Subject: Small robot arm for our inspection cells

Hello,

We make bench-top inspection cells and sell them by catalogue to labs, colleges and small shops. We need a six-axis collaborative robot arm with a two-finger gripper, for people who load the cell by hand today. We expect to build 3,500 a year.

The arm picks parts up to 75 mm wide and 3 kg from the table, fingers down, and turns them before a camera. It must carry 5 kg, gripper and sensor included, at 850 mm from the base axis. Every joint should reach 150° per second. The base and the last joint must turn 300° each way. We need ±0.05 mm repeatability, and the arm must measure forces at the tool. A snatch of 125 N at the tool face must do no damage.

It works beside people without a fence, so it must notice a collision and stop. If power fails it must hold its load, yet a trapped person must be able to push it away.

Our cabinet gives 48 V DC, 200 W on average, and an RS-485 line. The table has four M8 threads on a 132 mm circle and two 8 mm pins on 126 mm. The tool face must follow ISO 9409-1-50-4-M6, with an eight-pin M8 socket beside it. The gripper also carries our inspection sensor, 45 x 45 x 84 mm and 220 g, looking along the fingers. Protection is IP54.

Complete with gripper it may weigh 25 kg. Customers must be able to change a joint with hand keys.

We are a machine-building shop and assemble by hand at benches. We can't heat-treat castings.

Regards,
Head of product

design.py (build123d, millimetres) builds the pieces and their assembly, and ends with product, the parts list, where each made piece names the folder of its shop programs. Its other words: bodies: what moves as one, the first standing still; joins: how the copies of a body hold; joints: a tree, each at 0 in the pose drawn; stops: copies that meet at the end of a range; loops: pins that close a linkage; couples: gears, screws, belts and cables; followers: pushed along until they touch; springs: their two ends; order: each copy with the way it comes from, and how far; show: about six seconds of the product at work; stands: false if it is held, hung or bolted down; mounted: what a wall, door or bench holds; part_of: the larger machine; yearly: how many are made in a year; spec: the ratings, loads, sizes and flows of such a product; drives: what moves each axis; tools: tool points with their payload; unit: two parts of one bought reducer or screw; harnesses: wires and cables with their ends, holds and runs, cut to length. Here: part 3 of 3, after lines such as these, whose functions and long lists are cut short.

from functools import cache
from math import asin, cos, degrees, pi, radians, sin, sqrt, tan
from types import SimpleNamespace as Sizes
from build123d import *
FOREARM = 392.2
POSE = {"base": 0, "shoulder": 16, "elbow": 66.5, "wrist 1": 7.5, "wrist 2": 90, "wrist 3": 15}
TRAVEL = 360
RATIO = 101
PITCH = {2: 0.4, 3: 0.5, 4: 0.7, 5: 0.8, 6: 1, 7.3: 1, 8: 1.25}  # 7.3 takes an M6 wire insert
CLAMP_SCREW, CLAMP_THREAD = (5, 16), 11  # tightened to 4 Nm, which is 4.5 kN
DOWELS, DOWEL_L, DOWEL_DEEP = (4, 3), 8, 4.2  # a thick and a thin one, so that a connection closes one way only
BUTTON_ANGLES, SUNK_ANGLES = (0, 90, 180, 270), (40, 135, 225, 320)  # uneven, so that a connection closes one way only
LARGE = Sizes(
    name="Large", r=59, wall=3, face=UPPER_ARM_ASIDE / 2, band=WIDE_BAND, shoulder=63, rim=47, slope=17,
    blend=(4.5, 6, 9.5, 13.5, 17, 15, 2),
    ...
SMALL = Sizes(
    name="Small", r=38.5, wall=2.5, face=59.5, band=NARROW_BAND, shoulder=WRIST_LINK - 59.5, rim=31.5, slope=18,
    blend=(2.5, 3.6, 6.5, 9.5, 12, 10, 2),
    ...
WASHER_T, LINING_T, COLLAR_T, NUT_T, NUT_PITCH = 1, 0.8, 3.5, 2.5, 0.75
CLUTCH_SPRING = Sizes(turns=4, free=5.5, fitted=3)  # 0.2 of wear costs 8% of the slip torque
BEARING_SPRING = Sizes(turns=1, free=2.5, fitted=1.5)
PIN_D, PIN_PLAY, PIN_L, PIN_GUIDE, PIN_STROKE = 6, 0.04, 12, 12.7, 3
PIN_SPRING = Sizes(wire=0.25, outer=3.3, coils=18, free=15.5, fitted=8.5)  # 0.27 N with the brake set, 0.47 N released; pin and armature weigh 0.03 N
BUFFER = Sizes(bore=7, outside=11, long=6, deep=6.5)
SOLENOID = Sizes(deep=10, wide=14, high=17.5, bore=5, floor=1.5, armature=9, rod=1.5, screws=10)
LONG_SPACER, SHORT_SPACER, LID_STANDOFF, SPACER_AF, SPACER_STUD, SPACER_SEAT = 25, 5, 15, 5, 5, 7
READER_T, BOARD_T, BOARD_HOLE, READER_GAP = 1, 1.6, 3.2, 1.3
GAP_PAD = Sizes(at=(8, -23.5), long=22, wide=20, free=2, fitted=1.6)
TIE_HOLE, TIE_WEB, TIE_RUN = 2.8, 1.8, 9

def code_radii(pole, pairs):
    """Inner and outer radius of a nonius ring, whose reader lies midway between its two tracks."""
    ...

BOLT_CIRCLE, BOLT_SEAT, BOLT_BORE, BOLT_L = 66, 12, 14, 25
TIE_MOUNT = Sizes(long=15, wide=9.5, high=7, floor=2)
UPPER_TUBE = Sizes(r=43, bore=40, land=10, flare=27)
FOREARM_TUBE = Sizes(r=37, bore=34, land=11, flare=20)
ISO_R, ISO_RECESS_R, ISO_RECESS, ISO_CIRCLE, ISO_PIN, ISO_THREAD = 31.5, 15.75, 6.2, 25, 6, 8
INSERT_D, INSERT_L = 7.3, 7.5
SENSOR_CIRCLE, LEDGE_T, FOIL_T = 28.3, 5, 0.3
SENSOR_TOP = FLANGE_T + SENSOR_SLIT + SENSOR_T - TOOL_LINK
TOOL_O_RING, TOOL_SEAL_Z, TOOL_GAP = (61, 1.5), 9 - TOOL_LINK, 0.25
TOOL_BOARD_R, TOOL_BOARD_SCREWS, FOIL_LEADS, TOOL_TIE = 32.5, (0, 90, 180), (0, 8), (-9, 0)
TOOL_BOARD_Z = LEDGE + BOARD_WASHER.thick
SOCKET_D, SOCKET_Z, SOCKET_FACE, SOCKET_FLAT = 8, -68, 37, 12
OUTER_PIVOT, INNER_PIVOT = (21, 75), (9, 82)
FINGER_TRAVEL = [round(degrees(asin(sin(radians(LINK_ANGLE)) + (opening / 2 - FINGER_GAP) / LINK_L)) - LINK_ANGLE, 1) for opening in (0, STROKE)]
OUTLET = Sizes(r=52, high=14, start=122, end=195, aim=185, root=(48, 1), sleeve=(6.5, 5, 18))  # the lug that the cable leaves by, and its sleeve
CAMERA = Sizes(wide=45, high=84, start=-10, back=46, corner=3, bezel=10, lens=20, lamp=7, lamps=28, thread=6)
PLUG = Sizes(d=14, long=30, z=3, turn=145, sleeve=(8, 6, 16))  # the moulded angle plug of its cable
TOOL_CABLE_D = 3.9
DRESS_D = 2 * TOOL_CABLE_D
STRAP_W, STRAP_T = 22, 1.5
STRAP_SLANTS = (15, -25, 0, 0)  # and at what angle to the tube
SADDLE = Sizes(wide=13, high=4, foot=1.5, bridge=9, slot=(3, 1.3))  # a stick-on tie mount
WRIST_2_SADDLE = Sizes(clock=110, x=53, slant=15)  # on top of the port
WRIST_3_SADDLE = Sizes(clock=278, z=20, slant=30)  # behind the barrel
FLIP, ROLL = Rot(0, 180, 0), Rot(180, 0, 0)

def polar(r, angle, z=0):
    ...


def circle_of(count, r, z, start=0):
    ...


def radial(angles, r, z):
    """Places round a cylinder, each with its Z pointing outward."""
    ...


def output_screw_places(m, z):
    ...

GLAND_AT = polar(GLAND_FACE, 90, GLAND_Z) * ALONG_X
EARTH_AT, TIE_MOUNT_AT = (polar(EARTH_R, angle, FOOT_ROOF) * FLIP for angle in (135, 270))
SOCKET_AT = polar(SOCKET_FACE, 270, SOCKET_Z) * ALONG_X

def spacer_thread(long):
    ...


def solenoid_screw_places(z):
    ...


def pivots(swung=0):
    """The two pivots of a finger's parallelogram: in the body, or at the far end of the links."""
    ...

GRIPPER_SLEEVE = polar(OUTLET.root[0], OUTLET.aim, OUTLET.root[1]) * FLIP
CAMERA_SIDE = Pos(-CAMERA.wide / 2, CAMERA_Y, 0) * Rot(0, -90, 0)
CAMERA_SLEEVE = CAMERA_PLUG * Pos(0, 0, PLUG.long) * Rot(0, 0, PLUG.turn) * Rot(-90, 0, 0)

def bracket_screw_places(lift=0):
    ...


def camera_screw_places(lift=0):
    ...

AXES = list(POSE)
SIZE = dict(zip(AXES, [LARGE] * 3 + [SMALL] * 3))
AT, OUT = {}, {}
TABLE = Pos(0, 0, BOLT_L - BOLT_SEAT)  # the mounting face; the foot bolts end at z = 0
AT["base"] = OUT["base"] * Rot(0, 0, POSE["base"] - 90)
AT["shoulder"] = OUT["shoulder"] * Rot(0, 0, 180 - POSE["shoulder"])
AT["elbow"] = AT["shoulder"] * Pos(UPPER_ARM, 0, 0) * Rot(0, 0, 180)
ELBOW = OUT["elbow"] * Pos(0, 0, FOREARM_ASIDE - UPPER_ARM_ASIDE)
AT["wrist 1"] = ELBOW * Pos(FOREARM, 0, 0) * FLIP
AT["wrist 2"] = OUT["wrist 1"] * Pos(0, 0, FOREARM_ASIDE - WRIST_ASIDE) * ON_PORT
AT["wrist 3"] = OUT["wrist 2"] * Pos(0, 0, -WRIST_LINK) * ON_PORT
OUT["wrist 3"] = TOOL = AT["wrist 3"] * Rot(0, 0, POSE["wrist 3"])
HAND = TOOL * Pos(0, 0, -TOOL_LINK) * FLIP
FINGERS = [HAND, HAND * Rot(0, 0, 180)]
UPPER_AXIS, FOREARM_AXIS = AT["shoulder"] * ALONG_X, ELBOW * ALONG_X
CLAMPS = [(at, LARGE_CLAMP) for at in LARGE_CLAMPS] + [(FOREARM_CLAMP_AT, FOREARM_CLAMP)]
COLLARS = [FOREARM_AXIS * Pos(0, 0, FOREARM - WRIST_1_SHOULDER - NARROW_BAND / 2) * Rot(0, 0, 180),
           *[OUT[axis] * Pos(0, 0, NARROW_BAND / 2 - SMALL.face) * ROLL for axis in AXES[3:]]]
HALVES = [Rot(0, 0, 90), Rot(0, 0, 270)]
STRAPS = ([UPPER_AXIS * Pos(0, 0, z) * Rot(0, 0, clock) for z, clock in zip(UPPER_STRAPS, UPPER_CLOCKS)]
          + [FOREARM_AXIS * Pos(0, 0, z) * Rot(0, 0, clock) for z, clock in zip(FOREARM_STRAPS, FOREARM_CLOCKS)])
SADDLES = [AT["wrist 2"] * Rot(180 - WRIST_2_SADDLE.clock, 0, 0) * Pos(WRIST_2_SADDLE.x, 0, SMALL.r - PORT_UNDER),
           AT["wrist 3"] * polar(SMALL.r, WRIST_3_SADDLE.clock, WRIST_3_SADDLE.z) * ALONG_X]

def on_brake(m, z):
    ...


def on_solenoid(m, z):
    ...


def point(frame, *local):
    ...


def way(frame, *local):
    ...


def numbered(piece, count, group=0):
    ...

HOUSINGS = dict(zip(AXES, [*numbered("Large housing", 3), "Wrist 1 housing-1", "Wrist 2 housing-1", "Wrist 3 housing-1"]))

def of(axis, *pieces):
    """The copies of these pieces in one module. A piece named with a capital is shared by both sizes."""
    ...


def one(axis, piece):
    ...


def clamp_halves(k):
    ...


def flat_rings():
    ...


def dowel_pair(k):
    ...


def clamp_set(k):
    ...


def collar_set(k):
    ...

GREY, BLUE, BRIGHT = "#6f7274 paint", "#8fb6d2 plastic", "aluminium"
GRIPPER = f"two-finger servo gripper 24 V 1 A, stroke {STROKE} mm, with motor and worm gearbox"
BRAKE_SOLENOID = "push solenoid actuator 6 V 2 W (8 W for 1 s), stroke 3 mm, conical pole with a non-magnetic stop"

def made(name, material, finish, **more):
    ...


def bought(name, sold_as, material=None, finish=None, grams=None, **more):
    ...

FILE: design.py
def threads(places, d, deep, male=False, pitch=None):
    return [{"male": male, "d": d, "pitch": pitch or PITCH[d], "from": point(at), "to": point(at, 0, 0, -deep)} for at in places]


def bought_spacer(name, long, grams):
    ends = threads([Pos(0, 0, 0)], 3, SPACER_STUD, True) + threads([Pos(0, 0, long)], 3, spacer_thread(long))
    return bought(name, f"hexagon spacer M3x{long} male-female", "brass C360", "nickel", grams, threads=ends)


def bought_spring(name, kind, inner, outer, strip, newtons):
    sold_as = f"wave spring {2 * outer:g}x{2 * inner:g}x{strip}, {kind.free} mm free, {newtons} N at {kind.fitted} mm"
    return bought(name, sold_as, "stainless spring steel 301", "stainless steel", flexible=True)


def bought_code_ring(name, pole, pairs, grams):
    sold_as = f"magnetic nonius code ring {2 * code_radii(pole, pairs)[1]:.1f} mm, {pairs} pole pairs of {pole} mm"
    return bought(name, sold_as, "stainless steel 430", "#3a2f2a plastic", grams)


def module_pieces(m, gear, motor, bearing, tube_bearing, grams):
    n, shaft, tube_d = m.name, round(2 * m.shaft_r), round(2 * m.tube_r)
    steel, hard = "alloy steel 42CrMo4", "bearing steel 100Cr6"
    return {
        **made(f"{n} lid", "PP", BLUE),
        **made(f"{n} lid gasket", "foam", "black rubber"),  # closed-cell EPDM
        **made(f"{n} flat ring", "rubber NBR", "black rubber"),
        **made(f"{n} wear ring", "PTFE", "light grey plastic"),
        **made(f"{n} motor shaft", steel, "steel"),
        **made(f"{n} adapter plate", "aluminium 6061-T6", BRIGHT),
        **made(f"{n} output flange", "aluminium 7075-T6", BRIGHT),
        **made(f"{n} cable tube", "stainless steel 420", "stainless steel"),
        **made(f"{n} brake collar", "stainless steel 420", "stainless steel"),  # from tempered bar
        **made(f"{n} friction washer", "phenolic laminate", "#5a4632 plastic"),  # dry friction facing, coefficient 0.35
        **made(f"{n} brake star", "stainless spring steel 301", "stainless steel"),
        **made(f"{n} pressure washer", "stainless steel 304", "stainless steel"),
        **made(f"{n} motor encoder hub", "stainless steel 420", "stainless steel"),
        **made(f"{n} output encoder hub", "stainless steel 420", "stainless steel"),
        **made(f"{n} encoder board", "FR4", "green plastic"),
        **made(f"{n} drive board", "FR4", "green plastic"),
        **made(f"{n} strain relief", "PA6", "black plastic"),
        **bought(f"{n} stator", motor, "copper", "copper", grams["stator"]),  # windings on laminations
        **bought(f"{n} rotor", motor, steel, "blackened steel", grams["rotor"]),
        **bought(f"{n} flexspline", gear, steel, "steel", grams["flexspline"]),
        **bought(f"{n} wave generator", gear, steel, "steel", grams["cam"]),
        **bought(f"{n} rigid ring", gear, "ductile iron", "blackened steel", grams["rigid"]),
        **bought(f"{n} roller bearing outer ring", gear, hard, "steel", grams["outer"]),
        **bought(f"{n} roller bearing inner ring", gear, hard, "steel", grams["inner"],
                 threads=threads(output_screw_places(m, m.ring_front - 0.5), m.screw, 3 * m.screw)),
        **bought(f"{n} bearing outer ring", f"BEARING {bearing}"),
        **bought(f"{n} bearing inner ring", f"BEARING {bearing}"),
        **bought(f"{n} tube bearing outer ring", f"ball bearing {tube_bearing} ZZ", hard, "steel"),
        **bought(f"{n} tube bearing inner ring", f"ball bearing {tube_bearing} ZZ", hard, "steel"),
        **bought(f"{n} shaft seal", f"rotary lip seal {shaft}x{2 * m.shaft_seal_r:g}x{m.seal_w}", "rubber NBR", "black rubber"),
        **bought(f"{n} tube seal", f"rotary lip seal {tube_d}x{2 * m.tube_seal_r:g}x{m.seal_w}", "rubber NBR", "black rubber"),
        **bought(f"{n} tube bush", f"nylon cable bush for a {tube_d - 2 * m.tube_wall} mm hole", "PA6", "black plastic"),
        **bought(f"{n} gear O-ring", "ORING {}x{}".format(*m.gear_o_ring), "rubber NBR"),
        **bought(f"{n} flange O-ring", "ORING {}x{}".format(*m.flange_o_ring), "rubber NBR"),
        **bought(f"{n} gear screw", f"ISO4762 M{m.screw}x{m.gear_screw}"),
        **bought(f"{n} output screw", f"ISO4762 M{m.screw}x{m.output_screw}"),
        **bought(f"{n} lid screw", f"ISO7380 M3x{m.lid_screw}", finish="stainless steel"),
        **bought_spring(f"{n} clutch spring", CLUTCH_SPRING, *m.clutch_spring),
        **bought_spring(f"{n} bearing spring", BEARING_SPRING, *m.bearing_spring),
        **bought(f"{n} brake nut", f"thin shaft nut M{shaft}x{NUT_PITCH}, precoated with threadlocker", "steel C45", "zinc steel",
                 threads=threads([Pos(0, 0, NUT_T)], shaft, NUT_T, pitch=NUT_PITCH)),
        **bought_code_ring(f"{n} motor encoder ring", *m.motor_ring, grams["motor ring"]),
        **bought_code_ring(f"{n} output encoder ring", *m.output_ring, grams["output ring"]),
    }


PIECES = {
    **made("Foot", "aluminium 6061-T6", BRIGHT),
    **made("Large housing", "aluminium A380", GREY),
    **made("Wrist 1 housing", "aluminium A380", GREY),
    **made("Wrist 2 housing", "aluminium A380", GREY),
    **made("Wrist 3 housing", "aluminium A380", GREY),
    **made("Elbow piece", "aluminium A356", GREY),
    **made("Upper tube", "aluminium 6061-T6", BRIGHT),
    **made("Upper tube end", "aluminium 6061-T6", BRIGHT),
    **made("Forearm tube", "aluminium 6061-T6", BRIGHT),
    **made("Forearm elbow end", "aluminium 6061-T6", BRIGHT),
    **made("Forearm wrist end", "aluminium 6061-T6", BRIGHT),
    **made("Large clamp half", "aluminium 7075-T6", BRIGHT),
    **made("Forearm clamp half", "aluminium 7075-T6", BRIGHT),
    **made("Forearm flat ring", "rubber NBR", "black rubber"),
    **made("Brake pin", "stainless steel 420", "stainless steel"),
    **made("Brake pin bush", "phosphor bronze", "bronze"),
    **made("Brake spring", "stainless steel 304", "stainless steel"),
    **made("Tool housing", "aluminium 6061-T6", BRIGHT),
    **made("Tool flange", "aluminium 7075-T6", BRIGHT),
    **made("Tool board", "FR4", "green plastic"),
    **made("Gripper coupling", "aluminium 6061-T6", BRIGHT),
    **made("Sensor bracket", "aluminium 6061-T6", "#3c3d3f paint"),
    **made("Foot cover", "rubber NBR", "black rubber"),
    **made("Heat plate", "aluminium 1050-H14", BRIGHT),
    **module_pieces(LARGE, "strain wave gear unit size 25, 101:1, with crossed roller bearing", "frameless servo motor 76 mm 48 V 1.4 Nm 400 W", 6805, 6704,
                    {"stator": 450, "rotor": 100, "flexspline": 115, "cam": 175, "rigid": 190, "outer": 460, "inner": 380, "motor ring": 9, "output ring": 6}),
    **module_pieces(SMALL, "strain wave gear unit size 14, 101:1, with crossed roller bearing", "frameless servo motor 50 mm 48 V 0.3 Nm 100 W", 6802, 6700,
                    {"stator": 110, "rotor": 26, "flexspline": 45, "cam": 40, "rigid": 45, "outer": 172, "inner": 108, "motor ring": 6, "output ring": 4}),
    **bought("Foot bolt", f"ISO4762 M8x{BOLT_L}", finish="zinc steel", hosted=True),
    **bought("Cable gland", "GLAND M16"),
    **bought("Earth screw", "ISO4762 M4x6"),
    **bought("Clamp screw", "ISO4762 M{}x{}".format(*CLAMP_SCREW)),
    **bought("Dowel", f"ISO2338 {min(DOWELS)}x{DOWEL_L}"),
    **bought("Thick dowel", f"ISO2338 {max(DOWELS)}x{DOWEL_L}"),
    **bought("Tie mount", "screw-down cable tie mount for M4", "PA6", "black plastic"),
    **bought("Tie mount screw", "ISO4762 M4x8"),
    **bought("Heat plate screw", "ISO7380 M3x8"),

    **bought("Gap pad", f"self-adhesive thermal pad {GAP_PAD.long}x{GAP_PAD.wide}x{GAP_PAD.free}", "silicone", "grey rubber"),
    **bought("Thread insert", f"wire thread insert M6x{INSERT_L}", "stainless steel 304", "blackened steel",
             threads=threads([Pos(0, 0, 0)], INSERT_D, INSERT_L, True) + threads([Pos(0, 0, 0)], 6, INSERT_L)),
    **bought("Wrist screw", "ISO7380 M3x8"),
    **bought("Wrist locating screw", "ISO10642 M3x10"),
    **bought("Brake buffer", f"polyurethane buffer sleeve {BUFFER.outside}x{BUFFER.bore}x{BUFFER.long}, 90 Shore A", "TPU", "#c8862a rubber"),
    **bought("Brake solenoid", BRAKE_SOLENOID, "mild steel S235", "#2a4a9a paint", 12,
             threads=threads(solenoid_screw_places(SOLENOID.high), 2, 5)),
    **bought("Solenoid armature", BRAKE_SOLENOID, "mild steel S235", "nickel", 1),
    **bought("Solenoid screw", "ISO4762 M2x5"),
    **bought_spacer("Long spacer", LONG_SPACER, 4.5),
    **bought_spacer("Short spacer", SHORT_SPACER, 1.2),
    **bought_spacer("Lid standoff", LID_STANDOFF, 2),
    **bought("Strain gauge foil", "flexible circuit with six strain gauge full bridges, 3.3 V", "PET", "#b8791e plastic", 0.5),
    **bought("Tool O-ring", "ORING {}x{}".format(*TOOL_O_RING), "rubber NBR"),
    **bought("Sensor screw", "ISO4762 M3x10"),
    **bought("Tool board washer", "NYLON M3"),
    **bought("Tool board screw", "ISO7380 M3x6"),
    **bought("Tool socket", "M8 panel socket, 8 pins, 30 V 1.5 A, with leads", "brass C360", "nickel", 6,
             threads=threads([Pos(0, 0, 0)], SOCKET_D, 5, True, 0.5) + threads([Pos(0, 0, 7)], SOCKET_D, 5, True, 1)),
    **bought("Socket cap", "sealing cap for an M8 socket", "PA6", "light grey plastic", threads=threads([Pos(0, 0, 2) * FLIP], SOCKET_D, 5.7, pitch=1)),
    **bought("Coupling dowel", f"parallel pin {ISO_PIN} h8 x 12 to ISO 2338", "steel C45", "steel"),
    **bought("Coupling screw", "ISO10642 M6x14"),
    **bought("Gripper screw", "ISO4762 M4x10", finish="blackened steel"),
    **bought("Gripper body", GRIPPER, "aluminium 6061-T6", "#1c1d1f paint", 700, threads=threads(bracket_screw_places(), 3, 8)),
    **bought("Inspection sensor", "optical inspection sensor 24 V 2 W", "aluminium 6061-T6", "#2c2e34 paint", 220,
             threads=threads(camera_screw_places(), 3, CAMERA.thread)),
    **bought("Inspection sensor screw", "ISO7380 M3x8", finish="blackened steel"),
    **bought("Outer link", GRIPPER, "aluminium 7075-T6", BRIGHT, 8),
    **bought("Inner link", GRIPPER, "steel C45", "blackened steel", 59),
    **bought("Finger", GRIPPER, "aluminium 7075-T6", "#2a2b2d paint", 15),
    **bought("Fingertip holder", GRIPPER, "aluminium 6061-T6", BRIGHT, 13),
    **bought("Fingertip", GRIPPER, "PA6-GF30", "black plastic", 9),
    **bought("Fingertip pad", GRIPPER, "rubber NBR", "black rubber", 1),
    **bought("Upper arm strap", f"hook-and-loop strap {STRAP_W} x 400", "fabric", "black fabric", 6),
    **bought("Forearm strap", f"hook-and-loop strap {STRAP_W} x 350", "fabric", "black fabric", 5),
    **bought("Tie saddle", f"self-adhesive four-way cable tie mount {SADDLE.wide} x {SADDLE.wide}", "PA6", "black plastic"),
}


# Bodies, joins and joints


def housing_side(axis):
    return of(axis, "housing", "lid", "lid gasket", "lid screw", "wear ring", "stator", "bearing outer ring", "adapter plate", "shaft seal",
              "gear O-ring", "flexspline", "roller bearing outer ring", "gear screw", "encoder board", "drive board", "Brake spring",
              "Brake solenoid", "Solenoid screw", "Long spacer", "Short spacer", "Lid standoff", "bearing spring", "strain relief",
              "Heat plate", "Heat plate screw", "Gap pad", "Brake pin bush", "Brake buffer")


def output_side(axis):
    return of(axis, "output flange", "roller bearing inner ring", "rigid ring", "flange O-ring", "output screw", "cable tube", "tube bush",
              "tube bearing inner ring", "output encoder hub", "output encoder ring")


def rotor_side(axis):
    return of(axis, "motor shaft", "rotor", "bearing inner ring", "wave generator", "tube seal", "brake collar", "friction washer",
              "pressure washer", "clutch spring", "brake nut", "motor encoder hub", "motor encoder ring", "tube bearing outer ring")


CAMERA_SCREWS = numbered("Inspection sensor screw", 6)
BODIES = {
    "foot": ["Foot-1", *numbered("Foot bolt", 4), "Cable gland-1", "Earth screw-1", "Tie mount-1", "Tie mount screw-1", "Foot cover-1",
             *clamp_set(0), *output_side("base")],
    "shoulder link": [*housing_side("base"), *clamp_set(1), *output_side("shoulder")],
    "upper arm": [*housing_side("shoulder"), *clamp_set(2), "Upper tube-1", *numbered("Upper tube end", 2), *numbered("Upper arm strap", 2),
                  *clamp_set(3), *housing_side("elbow")],
    "forearm": [*output_side("elbow"), *clamp_set(4), "Elbow piece-1", *clamp_set(5), "Forearm elbow end-1", "Forearm tube-1",
                "Forearm wrist end-1", *numbered("Forearm strap", 2), *collar_set(0), *housing_side("wrist 1")],
    "wrist 1 link": [*output_side("wrist 1"), *collar_set(1), *housing_side("wrist 2"), "Tie saddle-1"],
    "wrist 2 link": [*output_side("wrist 2"), *collar_set(2), *housing_side("wrist 3"), "Tie saddle-2"],
    "tool end": [*output_side("wrist 3"), *collar_set(3), "Tool housing-1", "Tool flange-1", "Strain gauge foil-1", "Tool O-ring-1", *numbered("Thread insert", 4),
                 *numbered("Sensor screw", 4), "Tool board-1", *numbered("Tool board washer", 3), *numbered("Tool board screw", 3),
                 "Tool socket-1", "Socket cap-1", "Gripper coupling-1", "Coupling dowel-1", *numbered("Coupling screw", 4),
                 "Gripper body-1", *numbered("Gripper screw", 4), "Sensor bracket-1", "Inspection sensor-1", *CAMERA_SCREWS],
    **{f"{axis} rotor": rotor_side(axis) for axis in AXES},
    **{f"{axis} brake star": of(axis, "brake star") for axis in AXES},
    **{f"{axis} brake pin": of(axis, "Brake pin") for axis in AXES},
    **{f"{axis} armature": of(axis, "Solenoid armature") for axis in AXES},
    **{f"outer link {k}": [f"Outer link-{k}", f"Finger-{k}"] for k in (1, 2)},
    **{f"inner link {k}": [f"Inner link-{k}"] for k in (1, 2)},
    **{f"finger {k}": [f"Fingertip holder-{k}", f"Fingertip-{k}", f"Fingertip pad-{k}"] for k in (1, 2)},
}
LINKS = list(BODIES)[:7]
CARRIER = {axis: next(link for link in LINKS if HOUSINGS[axis] in BODIES[link]) for axis in AXES}
SENSE = dict(zip(AXES, (1, -1, -1, 1, -1, 1)))  # a joint's positive turn, about its module's Z


def module_joins(axis):
    pairs = [
        ("stator", "housing", "glue"), ("rotor", "motor shaft", "glue"), ("wear ring", "housing", "press"),
        ("shaft seal", "adapter plate", "press"), ("tube seal", "wave generator", "press"), ("wave generator", "motor shaft", "press"),
        ("cable tube", "output flange", "press"), ("brake collar", "motor shaft", "glue"), ("motor encoder hub", "motor shaft", "glue"),
        ("tube bearing inner ring", "cable tube", "press"), ("output encoder hub", "cable tube", "glue"),
        ("motor encoder ring", "motor encoder hub", "glue"), ("output encoder ring", "output encoder hub", "glue"),
        ("tube bush", "cable tube", "glue"), ("lid gasket", "housing", "glue"), ("strain relief", "drive board", "snap")]
    return [*[[one(axis, a), one(axis, b), how] for a, b, how in pairs],
            *[[race, one(axis, "motor shaft"), "press"] for race in of(axis, "bearing inner ring")],
            *[[buffer, one(axis, "housing"), "glue"] for buffer in of(axis, "Brake buffer")],
            *[[buffer, one(axis, "Brake pin bush"), "press"] for buffer in of(axis, "Brake buffer")],
            *[[pad, one(axis, "Heat plate"), "glue"] for pad in of(axis, "Gap pad")]]


def hinge(name, on, moves, at, axis, **more):
    return {"name": name, "type": "hinge", "on": on, "moves": moves, "at": at, "axis": axis, **more}


def main_joint(axis):
    k = AXES.index(axis)
    return hinge(axis, LINKS[k], LINKS[k + 1], point(AT[axis]), way(AT[axis], 0, 0, SENSE[axis]), range=[-TRAVEL - POSE[axis], TRAVEL - POSE[axis]])


def brake_point(axis, z, on=on_brake):
    return point(AT[axis] * on(SIZE[axis], z)[0])


def inner_joints(axis):
    """The motor shaft, the brake star that slips on it, and the brake pin, drawn held down by the solenoid's armature."""
    sense = SENSE[axis] * (1 if CARRIER[axis] == LINKS[AXES.index(axis)] else -1)
    return [hinge(f"{axis} rotor", CARRIER[axis], f"{axis} rotor", point(AT[axis]), way(AT[axis], 0, 0, sense)),
            hinge(f"{axis} clutch", f"{axis} rotor", f"{axis} brake star", point(AT[axis], 0, 0, SIZE[axis].star), way(AT[axis]),
                  holds_by=[one(axis, "friction washer"), one(axis, "brake star")]),
            *[{"name": f"{axis} {name}", "type": "slide", "on": CARRIER[axis], "moves": f"{axis} {body}", "at": brake_point(axis, SIZE[axis].pin_boss, on),
               "axis": way(AT[axis]), "range": [0, PIN_STROKE]} for name, body, on in (("brake", "armature", on_solenoid), ("brake pin", "brake pin", on_brake))]]


def finger_point(k, pivot):
    return point(FINGERS[k - 1], pivot[0], 0, pivot[1])


def finger_joints(k):
    axis = way(FINGERS[k - 1], 0, 1, 0)
    driven = {"range": list(FINGER_TRAVEL)} if k == 1 else {}
    return [hinge("grip" if k == 1 else "inner link 2", "tool end", f"inner link {k}", finger_point(k, INNER_PIVOT), axis, **driven),
            hinge(f"outer link {k}", "tool end", f"outer link {k}", finger_point(k, OUTER_PIVOT), axis),
            hinge(f"finger {k}", f"inner link {k}", f"finger {k}", finger_point(k, pivots(1)[1]), axis)]


# Order of assembly


def put(copies, frame, travel, *local):
    return {"put": [copies] if isinstance(copies, str) else copies, "from": way(frame, *local), "travel": travel}


def module_group(axis):
    """No press bears on a ball: both bearings go on the bare shaft by their inner rings and slide into their seats,
    and an anvil backs the shaft's tail while the wave generator goes on."""
    frame = AT[axis]
    below = lambda copies: put(copies, frame, 130, 0, 0, -1)
    above = lambda copies: put(copies, frame, 80)
    front, rear = map(list, zip(of(axis, "bearing outer ring"), of(axis, "bearing inner ring")))
    first_washer, second_washer = of(axis, "friction washer")
    return [
        {"group": f"{axis} shaft", "steps": [{"put": of(axis, "motor shaft")}, above(of(axis, "rotor")), above(rear), below(front)]},
        {"group": f"{axis} adapter", "steps": [{"put": of(axis, "adapter plate")}, above(of(axis, "shaft seal")), above(of(axis, "bearing spring"))]},
        {"group": f"{axis} gear", "steps": [
            {"put": of(axis, "flexspline", "roller bearing outer ring", "roller bearing inner ring", "rigid ring", "wave generator")},
            above(of(axis, "gear O-ring")), below(of(axis, "tube seal")), below(of(axis, "flange O-ring"))]},
        {"group": f"{axis} output", "steps": [{"put": of(axis, "output flange")}, above(of(axis, "cable tube"))]},
        {"group": f"{axis} reader", "steps": [
            {"put": of(axis, "Brake solenoid", "Solenoid armature")}, above(of(axis, "encoder board")), above(of(axis, "Solenoid screw"))]},
        {"group": axis, "steps": [
            {"put": of(axis, "housing")},
            *map(below, (of(axis, "stator"), f"@{axis} shaft", f"@{axis} adapter", f"@{axis} gear", of(axis, "gear screw"),
                         of(axis, "wear ring"), f"@{axis} output", of(axis, "output screw"), of(axis, "tube bush"))),
            *map(above, (*of(axis, "Brake pin bush", "Brake buffer", "brake collar"), first_washer, of(axis, "brake star"), second_washer,
                         *of(axis, "pressure washer", "clutch spring", "brake nut", "Brake spring", "Brake pin"), of(axis, "Long spacer"),
                         of(axis, "motor encoder hub"), of(axis, "tube bearing outer ring", "tube bearing inner ring"),
                         *of(axis, "output encoder hub", "motor encoder ring", "output encoder ring"), f"@{axis} reader", of(axis, "Short spacer"),
                         *of(axis, "Heat plate", "Heat plate screw", "Gap pad", "drive board", "strain relief"), of(axis, "Lid standoff"),
                         of(axis, "lid gasket")))]}]


def clamp_on(k, what):
    at = CLAMPS[k][0]
    return [put(dowel_pair(k), at, 15), put(what, at, 30),
            *[put(half, at * turn, 70, 1, 0, 0) for half, turn in zip(clamp_halves(k), HALVES)],
            *[put(screw, at * turn, 40, 1, 0, 0) for screw, turn in zip(numbered("Clamp screw", 2, k), HALVES)]]


def screw_on(k, what):
    screws = numbered("Wrist locating screw", 4, k) + numbered("Wrist screw", 4, k)
    return [put(what, COLLARS[k], 30), *[put(screw, COLLARS[k] * at, 15) for screw, at in zip(screws, radial(SUNK_ANGLES + BUTTON_ANGLES, 0, 0))]]


GRIPPER_PARTS = ["Gripper body-1", *[f"{piece}-{k}" for piece in ("Outer link", "Inner link", "Finger", "Fingertip holder", "Fingertip", "Fingertip pad") for k in (1, 2)]]
ORDER = [
    *[group for axis in AXES for group in module_group(axis)],
    {"group": "upper tube", "steps": [{"put": ["Upper tube-1"]}, put("Upper tube end-1", UPPER_AXIS, 30, 0, 0, -1), put("Upper tube end-2", UPPER_AXIS, 30)]},
    {"group": "forearm tube", "steps": [
        {"put": ["Forearm tube-1"]}, put("Forearm elbow end-1", FOREARM_AXIS, 30, 0, 0, -1), put("Forearm wrist end-1", FOREARM_AXIS, 30)]},
    {"group": "sensor", "steps": [{"put": ["Tool flange-1"]}, put(numbered("Thread insert", 4), HAND, 15), put("Strain gauge foil-1", TOOL, 10),
                                  {"put": ["Tool O-ring-1"], "in_place": "opened"}]},  # stretched into its groove
    {"group": "tool end", "steps": [
        {"put": ["Tool housing-1"]}, put("@sensor", HAND, 30), put(numbered("Sensor screw", 4), TOOL, 40), put(numbered("Tool board washer", 3), TOOL, 40),
        put("Tool board-1", TOOL, 40), put(numbered("Tool board screw", 3), TOOL, 40), *[put(copy, TOOL * SOCKET_AT, 20) for copy in ("Tool socket-1", "Socket cap-1")]]},
    # The dowel is pressed in on the bench and slides into the tool flange, so that no press bears on the force sensor
    {"group": "coupling", "steps": [{"put": ["Gripper coupling-1"]}, put("Coupling dowel-1", TOOL, 20)]},
    {"put": ["Foot-1"]},
    *[put(copy, TABLE * EARTH_AT, 90) for copy in ("Earth screw-1", "Tie mount-1", "Tie mount screw-1")],
    put("Cable gland-1", TABLE * GLAND_AT, 30),
    *clamp_on(0, "@base"),
    put("Foot cover-1", TABLE, 10, 0, 0, -1),
    # The bolts come in sideways through their pockets, once the base cable has been wired from below
    *[{"put": [bolt], "path": [[0, 0, 35], point(at)]} for bolt, at in zip(numbered("Foot bolt", 4), circle_of(4, 40, 0, 45))],
    *[step for k, what in enumerate(("@shoulder", "@upper tube", "@elbow", "Elbow piece-1", "@forearm tube"), 1) for step in clamp_on(k, what)],
    *[step for k, what in enumerate(("@wrist 1", "@wrist 2", "@wrist 3", "@tool end")) for step in screw_on(k, what)],
    {"put": flat_rings(), "in_place": "opened"},  # each is stretched on before its connection closes, and slid onto its seat now
    *[put(of(axis, piece), AT[axis], 50) for axis in AXES for piece in ("lid", "lid screw")],
    *[put(copies, HAND, 30) for copies in ("@coupling", numbered("Coupling screw", 4), GRIPPER_PARTS, numbered("Gripper screw", 4))],
    *[put(copies, HAND, 40, 0, 1, 0) for copies in ("Sensor bracket-1", CAMERA_SCREWS[:2])],
    put("Inspection sensor-1", HAND, 70, 0, 1, 0),
    put(CAMERA_SCREWS[2:], HAND * CAMERA_SIDE, 20),
    *[put(saddle, at, 20) for saddle, at in zip(numbered("Tie saddle", 2), SADDLES)],
    {"put": numbered("Upper arm strap", 2) + numbered("Forearm strap", 2), "in_place": "wound"},
]


# Wiring
#
# Rails
#   48 V, 4.2 A (10 A peak)  from the control box by the base cable, then from board to board. The box takes up braking energy;
#                            its stop circuit slows the arm, then cuts the rail. Each wire thinner than the one before has its own slow fuse:
#                              to base and elbow         one AWG18 pair    8 A            9 A, electronic, in the box
#                              to shoulder and wrist 1   two AWG20 pairs   4 A each       6 A each, on the large boards
#                              to wrists 2 and 3         two AWG24 pairs   2.45 A each    3.5 A each, on the small boards
#                              to the tool board         one AWG24 pair    0.9 A          2 A on the board of wrist 3
#   12 V, 1 A                made on each drive board. Gate drivers and brake solenoid (0.67 A to pull in, 0.27 A to hold) get it through a switch
#                            that the second processor and the supervisors of both 3.3 V rails can each open
#   5 V and 3.3 V, 0.3 A     made on each drive board: 5 V for the encoders, and a 3.3 V rail for each processor; the tool board makes its own
#   24 V, 1.5 A              made on the tool board, for the tool socket alone; it is switched, and limits its current
# What reaches what
#   motor           inverter of its drive board (J5)        by its three leads: 9 A (12 A for seconds) in the large joints, 2 A (3.6 A) in the small
#   two encoders    one processor each (J6)                 by the encoder lead and the encoder board
#   brake solenoid  a transistor of each processor (J6)     by the same lead; when either opens, its spring sets the brake
#   force sensor    converter of the tool board (J3)        by the gauge leads
#   control box     RS-485 bus of all seven boards          by a twisted pair, screened in the base cable; the tool board terminates it
#   gripper and inspection sensor take 24 V and data from the control box by their own cables, outside the arm

POWER_WIRE = {"Large": "AWG18 PTFE flex", "Large pairs": "AWG20 PTFE flex", "Small": "AWG22 PTFE flex", "Small pairs": "AWG24 PTFE flex"}
BUS_WIRE, FINE_WIRE = "AWG26 PTFE flex twisted pair", "AWG30 PTFE"
ARM_AMPS, TOOL_AMPS = 8, 0.9
ENCODER_LEAD = {"+5V": "red", "GND": "black", "CLK1": "yellow", "DATA1": "green", "CLK2": "blue", "DATA2": "white", "SAFE12": "orange", "BRAKE": "brown"}
GAUGE_COLOURS = ("yellow", "green", "blue", "grey", "orange", "brown")
GAUGE_LEAD = {"+3V3": "red", "GND": "black", **{f"G{k}{side}": shade for k, colour in enumerate(GAUGE_COLOURS) for side, shade in zip("PN", (colour, "white"))}}
SOCKET_LEAD = {"AI2": "white", "AI3": "brown", "DI1": "green", "DI0": "yellow", "+24V": "grey", "DO1": "pink", "DO0": "blue", "GND": "red"}
# Power sockets: the net, pin and ground pin of each pair
ONE_PAIR = (("+48V", 1, 2),)
LARGE_OUTLET = (("FUSED1", 3, 1), ("FUSED2", 4, 2))
WRIST_INLET = (("+48V", 3, 1), ("+48V", 4, 2))
WRIST_OUTLET, TOOL_OUTLET = (("FUSED1", 4, 1), ("FUSED2", 5, 2)), (("FUSED3", 6, 3),)
MOTOR_LEAD = {"MOT_U": "yellow", "MOT_V": "green", "MOT_W": "blue"}


def socket(axis, ref):
    return {"board": one(axis, "drive board"), "ref": ref}


def pin_to_pin(lead, a, b, wire, *amps):
    return [[net, f"{a}.{pin}", f"{b}.{pin}", f"{wire} {colour}", *amps] for pin, (net, colour) in enumerate(lead.items(), 1)]


def tube_end(axis, power, pairs, lengths):
    """The end of a through harness that comes up a module's cable tube, and is tied to the strain relief's finger."""
    m, frame, threaded = SIZE[axis], AT[axis], {"fitted_in_place": True}
    return Sizes(power=socket(axis, power) | threaded, bus=socket(axis, "J2") | threaded, pairs=pairs, lengths=lengths,
                 hold={"tie": one(axis, "strain relief"), "at": point(frame, 0, 0, m.board + BOARD_T + m.grip), "along": way(frame)},
                 way=[point(frame, 0, 0, z) for z in (m.reader - 4, 0, m.tube_front)])


def board_tie(axis, angle):
    """A cable tie through a hole at the drive board's edge, and the points by which its wires come up to it from behind the guard."""
    m, frame = SIZE[axis], AT[axis]
    at, r = frame * polar(m.notch[0] - TIE_WEB / 2, angle, m.board + BOARD_T + m.bundle / 2 + 0.1), (m.notch[0] + m.r - m.wall) / 2
    rise = angle + TIE_RUN / r * 180 / pi
    return ({"tie": one(axis, "drive board"), "at": point(at), "along": way(at, 0, -1, 0)},
            [point(frame * polar(r, (angle + rise) / 2, m.star + 3)), point(frame * polar(r, rise, m.board - 2))])


def port_end(axis, power, pairs, lengths):
    """The end that comes from the side port, and is tied to the drive board's edge."""
    m = SIZE[axis]
    tie, rise = board_tie(axis, m.ties[0])
    return Sizes(power=socket(axis, power), bus=socket(axis, "J4"), pairs=pairs, lengths=lengths, hold=tie, way=[*rise[::-1], point(AT[axis], m.r, 0, 0)])


def tool_end():
    return Sizes(power={"board": "Tool board-1", "ref": "J1"}, bus={"board": "Tool board-1", "ref": "J2"}, pairs=ONE_PAIR, lengths=(25, 20),
                 hold={"tie": "Tool board-1", "at": point(TOOL, *TOOL_TIE, TOOL_BOARD_Z + BOARD_T + SMALL.bundle / 2), "along": way(TOOL, 1, 0, 0)}, way=[])


def forked(side, end):
    """Ends, hold and runs from the hold to the power and the bus plug."""
    return ({f"{side} power": end.power, f"{side} bus": end.bus}, {side: end.hold},
            [[f"{side} power", end.lengths[0], side], {"via": [f"{side} bus", end.lengths[1], side], "cover": "twisted"}])


def trunk_wires(size, amps, starts, ends):
    """starts, ends: net and pin of each wire, the power pairs first and the bus last. The pairs share the current."""
    pairs = len(starts) // 2 - 1
    kinds = [(f"{POWER_WIRE[size]} {colour}", amps / pairs) for colour in ("red", "black") * pairs] + [(f"{BUS_WIRE} {colour}", 0.06) for colour in ("white", "black")]
    return [[a if a == b else f"{a}>{b}", start, end, *kind] for (a, start), (b, end), kind in zip(starts, ends, kinds)]


def board_pins(side, end):
    power = [pin for net, plus, minus in end.pairs for pin in ((net, f"{side} power.{plus}"), ("GND", f"{side} power.{minus}"))]
    return [*power, ("BUS_A", f"{side} bus.1"), ("BUS_B", f"{side} bus.2")]


def four_pins(end):
    return [(net, f"{end}.{k}") for k, net in enumerate(("+48V", "GND", "BUS_A", "BUS_B"), 1)]


def through_harness(name, laid, closed, near, far, size, amps, long, *between, **cover):
    """In a joint its wires lie loose, so that each twists by itself. It is laid while the connection is open; the far end is tied and plugged once that is closed."""
    for late in (far.power, far.bus, far.hold) if closed else ():
        late["after"] = closed
    (ends, holds, runs), (far_ends, far_holds, far_runs) = forked("near", near), forked("far", far)
    return {"name": name, "after": laid, "ends": ends | far_ends, "holds": holds | far_holds,
            "runs": [*runs, {"via": ["near", long, *near.way, *between, *far.way[::-1], "far"], **cover}, *far_runs],
            "wires": trunk_wires(size, amps, board_pins("near", near), board_pins("far", far))}


def over_table(*points):
    return [point(TABLE, *p) for p in points]


def foot_plug(out, mates):
    return {"by": "Mini-Fit 2x2", "at": point(TABLE, 26, -2, 48), "out": [0, out, 0], "row": [1, 0, 0], "mates": mates}


def base_cable():
    """Ends in the foot, in a plug; its earth and its screen go to the earth screw. Of its 6 m, only the end at the arm is drawn"""
    gland, earth = TABLE * GLAND_AT, TABLE * EARTH_AT
    cores = [["+48V", "1", "1", "red", ARM_AMPS], ["GND", "2", "2", "black", ARM_AMPS], ["BUS_A", "3", "3", "white 0.14 mm2", 0.06],
             ["BUS_B", "4", "4", "black 0.14 mm2", 0.06], ["PE", "5", "5", "green-yellow", 0], ["PE", "6", "6", "grey 0.34 mm2", 0]]
    return {"name": "Base cable", "after": "@base",
            "ends": {"box": {"by": "open", "at": point(TABLE, 0, 280, 5), "out": [0, -1, 0]},
                     "jacket": {"by": "strip", "at": point(gland, 0, 0, -24), "along": way(gland)},
                     "plug": foot_plug(1, "Base harness.plug") | {"fitted_in_place": True},
                     **{name: {"on": "Earth screw-1", "by": "ring M4", "at": point(earth), "out": way(earth * Rot(0, 0, turn), 1, 0, 0), "row": way(earth)}
                        for name, turn in (("earth", -40), ("screen", 40))}},
            "holds": {"gland": {"by": "Cable gland-1", "at": point(gland, 0, 0, 12), "along": way(gland)}},
            "runs": [["box", 202, "gland", 36, "jacket"], ["jacket", 65, "earth"], ["jacket", 80, "screen"], {"via": ["jacket", 55, "plug"], "cover": "twisted"}],
            "cables": [{"kind": "3x1+2x0.14 robot cable with a screened twisted pair", "d": 9, "from": "box", "to": "jacket", "cores": cores}],
            "wires": [*trunk_wires("Large", ARM_AMPS, four_pins("jacket"), four_pins("plug")),
                      ["PE", "jacket.5", "earth.1", "AWG18 PTFE flex green-yellow"], ["PE", "jacket.6", "screen.1", "AWG22 PTFE flex grey"]]}


def base_harness():
    """It follows the axis down to the bottom of the foot, which gives its thick wires the length to twist in."""
    far, mount = tube_end("base", "J1", ONE_PAIR, (40, 45)), TABLE * TIE_MOUNT_AT * Pos(0, TIE_MOUNT.long / 3, TIE_MOUNT.high + LARGE.bundle / 2)
    ends, holds, runs = forked("far", far)
    return {"name": "Base harness", "after": "@base", "ends": {"plug": foot_plug(-1, "Base cable.plug"), **ends},
            "holds": {"foot": {"tie": "Tie mount-1", "at": point(mount), "along": way(mount, 0, 1, 0)}, **holds},
            "runs": [{"via": ["plug", 55, "foot"], "cover": "twisted"},
                     ["foot", 315, *over_table((-22, -34, 52), (-18, -22, 24), (-8, -9, 16), (0, 0, 30), (0, 0, 82)), *far.way[::-1], "far"], *runs],
            "wires": trunk_wires("Large", ARM_AMPS, four_pins("plug"), board_pins("far", far))}


def motor_leads(axis):
    """They rise behind the guard, and are tied to the drive board's edge."""
    m, frame = SIZE[axis], AT[axis] * Rot(0, 0, SIZE[axis].lead_at)
    tie, rise = board_tie(axis, m.ties[1])
    return {"name": f"{axis} motor leads".capitalize(), "after": one(axis, "drive board"),
            "ends": {"motor": {"on": one(axis, "stator"), "by": "lead", "at": point(frame, m.coil_r, 0, m.lead), "out": way(frame, 1, 0, 0),
                               "row": way(frame, 0, 1, 0), "pitch": 1.8}, "board": socket(axis, "J5")},
            "holds": {"tie": tie}, "runs": [["motor", 65 if m is LARGE else 60, *rise, "tie", 39 if m is LARGE else 30, "board"]],
            "wires": pin_to_pin(MOTOR_LEAD, "motor", "board", POWER_WIRE[m.name], m.amps)}


def encoder_lead(axis):
    return {"name": f"{axis} encoder lead".capitalize(), "after": one(axis, "drive board"),
            "ends": {"reader": {"board": one(axis, "encoder board"), "ref": "J1"}, "board": socket(axis, "J6")},
            "runs": [["reader", 20, "board"]], "wires": pin_to_pin(ENCODER_LEAD, "reader", "board", FINE_WIRE, 0.3)}


def tool_leads(name, unit, at, ref, lead, wire, amps, *run):
    return {"name": name, "after": "Tool socket-1",
            "ends": {"unit": {"on": unit, "by": "lead", "at": point(at), "out": way(at),
                              "pins": {str(k): point(at * pin) for k, pin in enumerate(circle_of(len(lead), 1.7, 0), 1)}},
                     "board": {"board": "Tool board-1", "ref": ref, "fitted_in_place": True}},
            "runs": [["unit", *run, "board"]], "wires": pin_to_pin(lead, "unit", "board", wire, amps)}


def outside_cables():
    """They run from gripper and inspection sensor over the wrist, behind forearm and elbow, and down the upper arm to the table.
    They are held on every link from wrist 3 to the upper arm, so that each of these joints has a loop of its own for a full turn each way.
    Of their 5 m, the rest lies loose behind the foot and isn't drawn"""
    straps = zip(numbered("Upper arm strap", 2) + numbered("Forearm strap", 2), STRAPS, STRAP_SLANTS, [UPPER_TUBE] * 2 + [FOREARM_TUBE] * 2)
    holds = {f"strap {k}": {"by": name, "at": point(at, t.r + DRESS_D / 2, 0, 0), "along": way(at * Rot(slant, 0, 0))}
             for k, (name, at, slant, t) in enumerate(straps, 1)}
    for axis, name, at, place in zip(AXES[4:], numbered("Tie saddle", 2), SADDLES, (WRIST_2_SADDLE, WRIST_3_SADDLE)):
        holds[axis] = {"tie": name, "at": point(at, 0, 0, SADDLE.high + DRESS_D / 2), "along": way(at * Rot(0, 0, place.slant), 1, 0, 0)}
    outlets = (("gripper", "Gripper body-1", HAND * GRIPPER_SLEEVE * Pos(0, 0, OUTLET.sleeve[2])),
               ("sensor", "Inspection sensor-1", HAND * CAMERA_SLEEVE * Pos(0, 0, PLUG.sleeve[2])))
    behind_wrist_3 = over_table((555, -110, 575), (580, -35, 600), (625, 10, 655), (665, -20, 695), (655, -80, 680))
    round_wrist_2 = over_table((575, -100, 565), (535, -140, 535), (505, -205, 565), (500, -210, 635), (505, -150, 668))
    behind_wrist_1 = over_table((515, 0, 668), (540, 85, 660), (485, 125, 650), (445, 60, 645))
    round_elbow = over_table((170, 50, 627), (120, 60, 677), (70, 0, 677), (40, -80, 617), (30, -120, 547))
    along_upper_arm = over_table((0, -135, 430), (-25, -140, 360))
    round_shoulder = over_table((-55, -136, 235), (-84, -110, 190), (-88, -60, 150), (-80, 10, 99), (-55, 62, 70))
    on_table = over_table((-20, 150, 30), (15, 240, 10))
    return {"name": "Outside cables", "after": "Forearm strap-2",
            "ends": {**{name: {"on": unit, "by": "mould", "at": point(at), "out": way(at)} for name, unit, at in outlets},
                     "box": {"by": "open", "at": point(TABLE, -60, 350, 5), "out": [0, -1, 0]}},
            "holds": holds,
            "runs": [["gripper", 510, *behind_wrist_3, "wrist 3"], ["sensor", 555, *behind_wrist_3, "wrist 3"],
                     ["wrist 3", 485, *round_wrist_2, "wrist 2", 390, *behind_wrist_1, "strap 4", 155, "strap 3", 428, *round_elbow, "strap 2",
                      230, *along_upper_arm, "strap 1", 630, *round_shoulder, *on_table, "box"]],
            "cables": [{"kind": "4x0.14 robot cable", "d": TOOL_CABLE_D, "from": name, "to": "box", "amps": amps}
                       for name, amps in (("gripper", 1), ("sensor", 0.1))]}


HARNESSES = [
    *map(motor_leads, AXES),
    *map(encoder_lead, AXES),
    tool_leads("Gauge leads", "Strain gauge foil-1", TOOL * Pos(*FOIL_LEADS, SENSOR_TOP + FOIL_T), "J3", GAUGE_LEAD, FINE_WIRE, 0.02, 26),
    tool_leads("Tool socket leads", "Tool socket-1", TOOL * SOCKET_AT * Pos(0, 0, -5) * FLIP, "J4", SOCKET_LEAD, "AWG28 PTFE", 1.5, 23),
    base_cable(),
    base_harness(),
    through_harness("Shoulder harness", "@base", "@shoulder", port_end("base", "J7", LARGE_OUTLET, (42, 24)), tube_end("shoulder", "J7", LARGE_OUTLET, (27, 45)),
                    "Large pairs", ARM_AMPS, 220),
    through_harness("Upper arm harness", "@shoulder", "@elbow", port_end("shoulder", "J3", ONE_PAIR, (40, 24)), port_end("elbow", "J3", ONE_PAIR, (40, 24)),
                    "Large", ARM_AMPS, 440, cover="twisted"),  # it passes no joint
    through_harness("Forearm harness", "@elbow", "@wrist 1", tube_end("elbow", "J7", LARGE_OUTLET, (27, 45)), port_end("wrist 1", "J3", WRIST_INLET, (34, 23)),
                    "Large pairs", 3 * SMALL.amps + TOOL_AMPS, 605, *[point(ELBOW, x, 0, z) for x, z in ((0, 24), (14, 4), (60, 0), (FOREARM - 70, 0))]),
    through_harness("Wrist 1 harness", "@wrist 1", "@wrist 2", tube_end("wrist 1", "J1", WRIST_OUTLET, (25, 23)), port_end("wrist 2", "J3", WRIST_INLET, (34, 23)),
                    "Small pairs", 2 * SMALL.amps + TOOL_AMPS, 195),
    through_harness("Wrist 2 harness", "@wrist 2", "@wrist 3", tube_end("wrist 2", "J1", WRIST_OUTLET, (25, 23)), port_end("wrist 3", "J3", WRIST_INLET, (34, 23)),
                    "Small pairs", SMALL.amps + TOOL_AMPS, 165),
    through_harness("Wrist 3 harness", "@wrist 3", None, tube_end("wrist 3", "J1", TOOL_OUTLET, (24, 23)), tool_end(), "Small pairs", TOOL_AMPS, 133),
    outside_cables(),
]


product = {
    "name": "Six-axis collaborative robot arm, 5 kg, with two-finger gripper",
    "yearly": 3500,
    "pieces": PIECES,
    "bodies": BODIES,
    "joins": [
        *[join for axis in AXES for join in module_joins(axis)],
        *[[end, "Upper tube-1", "weld"] for end in numbered("Upper tube end", 2)],
        *[[end, "Forearm tube-1", "weld"] for end in ("Forearm elbow end-1", "Forearm wrist end-1")],
        ["Strain gauge foil-1", "Tool flange-1", "glue"],
        ["Coupling dowel-1", "Gripper coupling-1", "press"],
        ["Tie saddle-1", "Wrist 2 housing-1", "glue"], ["Tie saddle-2", "Wrist 3 housing-1", "glue"],
        # The straps close on themselves by hook and loop
        *[[band, "Upper tube-1", "tie"] for band in numbered("Upper arm strap", 2)],
        *[[band, "Forearm tube-1", "tie"] for band in numbered("Forearm strap", 2)]],
    "joints": [*map(main_joint, AXES), *[joint for axis in AXES for joint in inner_joints(axis)], *finger_joints(1), *finger_joints(2)],
    "stops": [{"joint": f"{axis} brake", "at": at, "between": of(axis, "Solenoid armature", "Brake solenoid")} for axis in AXES for at in (0, PIN_STROKE)],
    "loops": [{"between": [f"outer link {k}", f"finger {k}"], "at": finger_point(k, pivots(1)[0]), "axis": way(HAND, 0, 1, 0)} for k in (1, 2)],
    "couples": [
        *[{"follows": f"{axis} rotor", "drive": axis, "ratio": RATIO, "between": of(axis, "wave generator", "rigid ring"), "unit": True} for axis in AXES],
        {"follows": "inner link 2", "drive": "grip", "ratio": 1, "between": ["Inner link-2", "Inner link-1"], "unit": True}],
    "followers": [{"joint": f"{axis} brake pin", "between": of(axis, "Brake pin", "Solenoid armature"), "toward": 1} for axis in AXES],
    "springs": [{"copy": one(axis, "Brake spring"), "from": [CARRIER[axis], brake_point(axis, SIZE[axis].pin_floor)],
                 "to": [f"{axis} brake pin", brake_point(axis, SIZE[axis].pin_floor + PIN_SPRING.fitted)]} for axis in AXES],
    "drives": [
        # Rated: what the gear bears for its whole life at 2,000 rpm; the level arm with its full load asks more of shoulder and wrist 1
        *[{"joint": axis, "by": of(axis, "stator", "rotor"), "rated": SIZE[axis].rated, "peak": SIZE[axis].peak, "speed": 180, "brake": True} for axis in AXES],
        *[{"joint": f"{axis} brake", "by": of(axis, "Brake solenoid", "Solenoid armature"), "rated": 2, "peak": 3, "speed": 100} for axis in AXES],
        # The gripper is held by its self-locking worm, not by a brake
        {"joint": "grip", "by": ["Gripper body-1", "Inner link-1"], "rated": 5, "peak": 10, "speed": 120, "brake": True}],
    "tools": [{"on": "Tool flange-1", "at": point(HAND), "payload_kg": 5}],  # the gripper counts toward it
    "harnesses": HARNESSES,
    "order": ORDER,
    "show": [
        {"move": {"shoulder": 24, "elbow": 22, "wrist 1": -46, "grip": FINGER_TRAVEL[1]}, "seconds": 1.3},
        {"move": {"grip": 0}, "seconds": 0.5},
        {"move": {"base": -60, "shoulder": -10, "elbow": 15, "wrist 1": -5}, "seconds": 1.4},
        {"move": {"wrist 1": -50, "wrist 2": 30, "wrist 3": 110}, "seconds": 1.6},
        {"move": {"wrist 2": -40, "wrist 3": -110}, "seconds": 2.4},
        {"move": {axis: 0 for axis in AXES}, "seconds": 1.6}],
    "part_of": "inspection cell, to whose table it is bolted",
    "stands": False,
    "mounted": ["Foot-1", *numbered("Foot bolt", 4)],
    # 20.6 kg of arm; the 1.1 kg of gripper and coupling are an estimate
    "spec": {"grams": 21700, "volts": 48, "watts": 200, "ip": 54, "mates": [["Foot-1", "PCD 132"], ["Tool flange-1", "PCD 50"]],
             "loads": [{"on": "Tool flange-1", "newtons": 125, "way": [0, 0, -1], "at": point(HAND)}]},  # the payload at 2.5 g
}
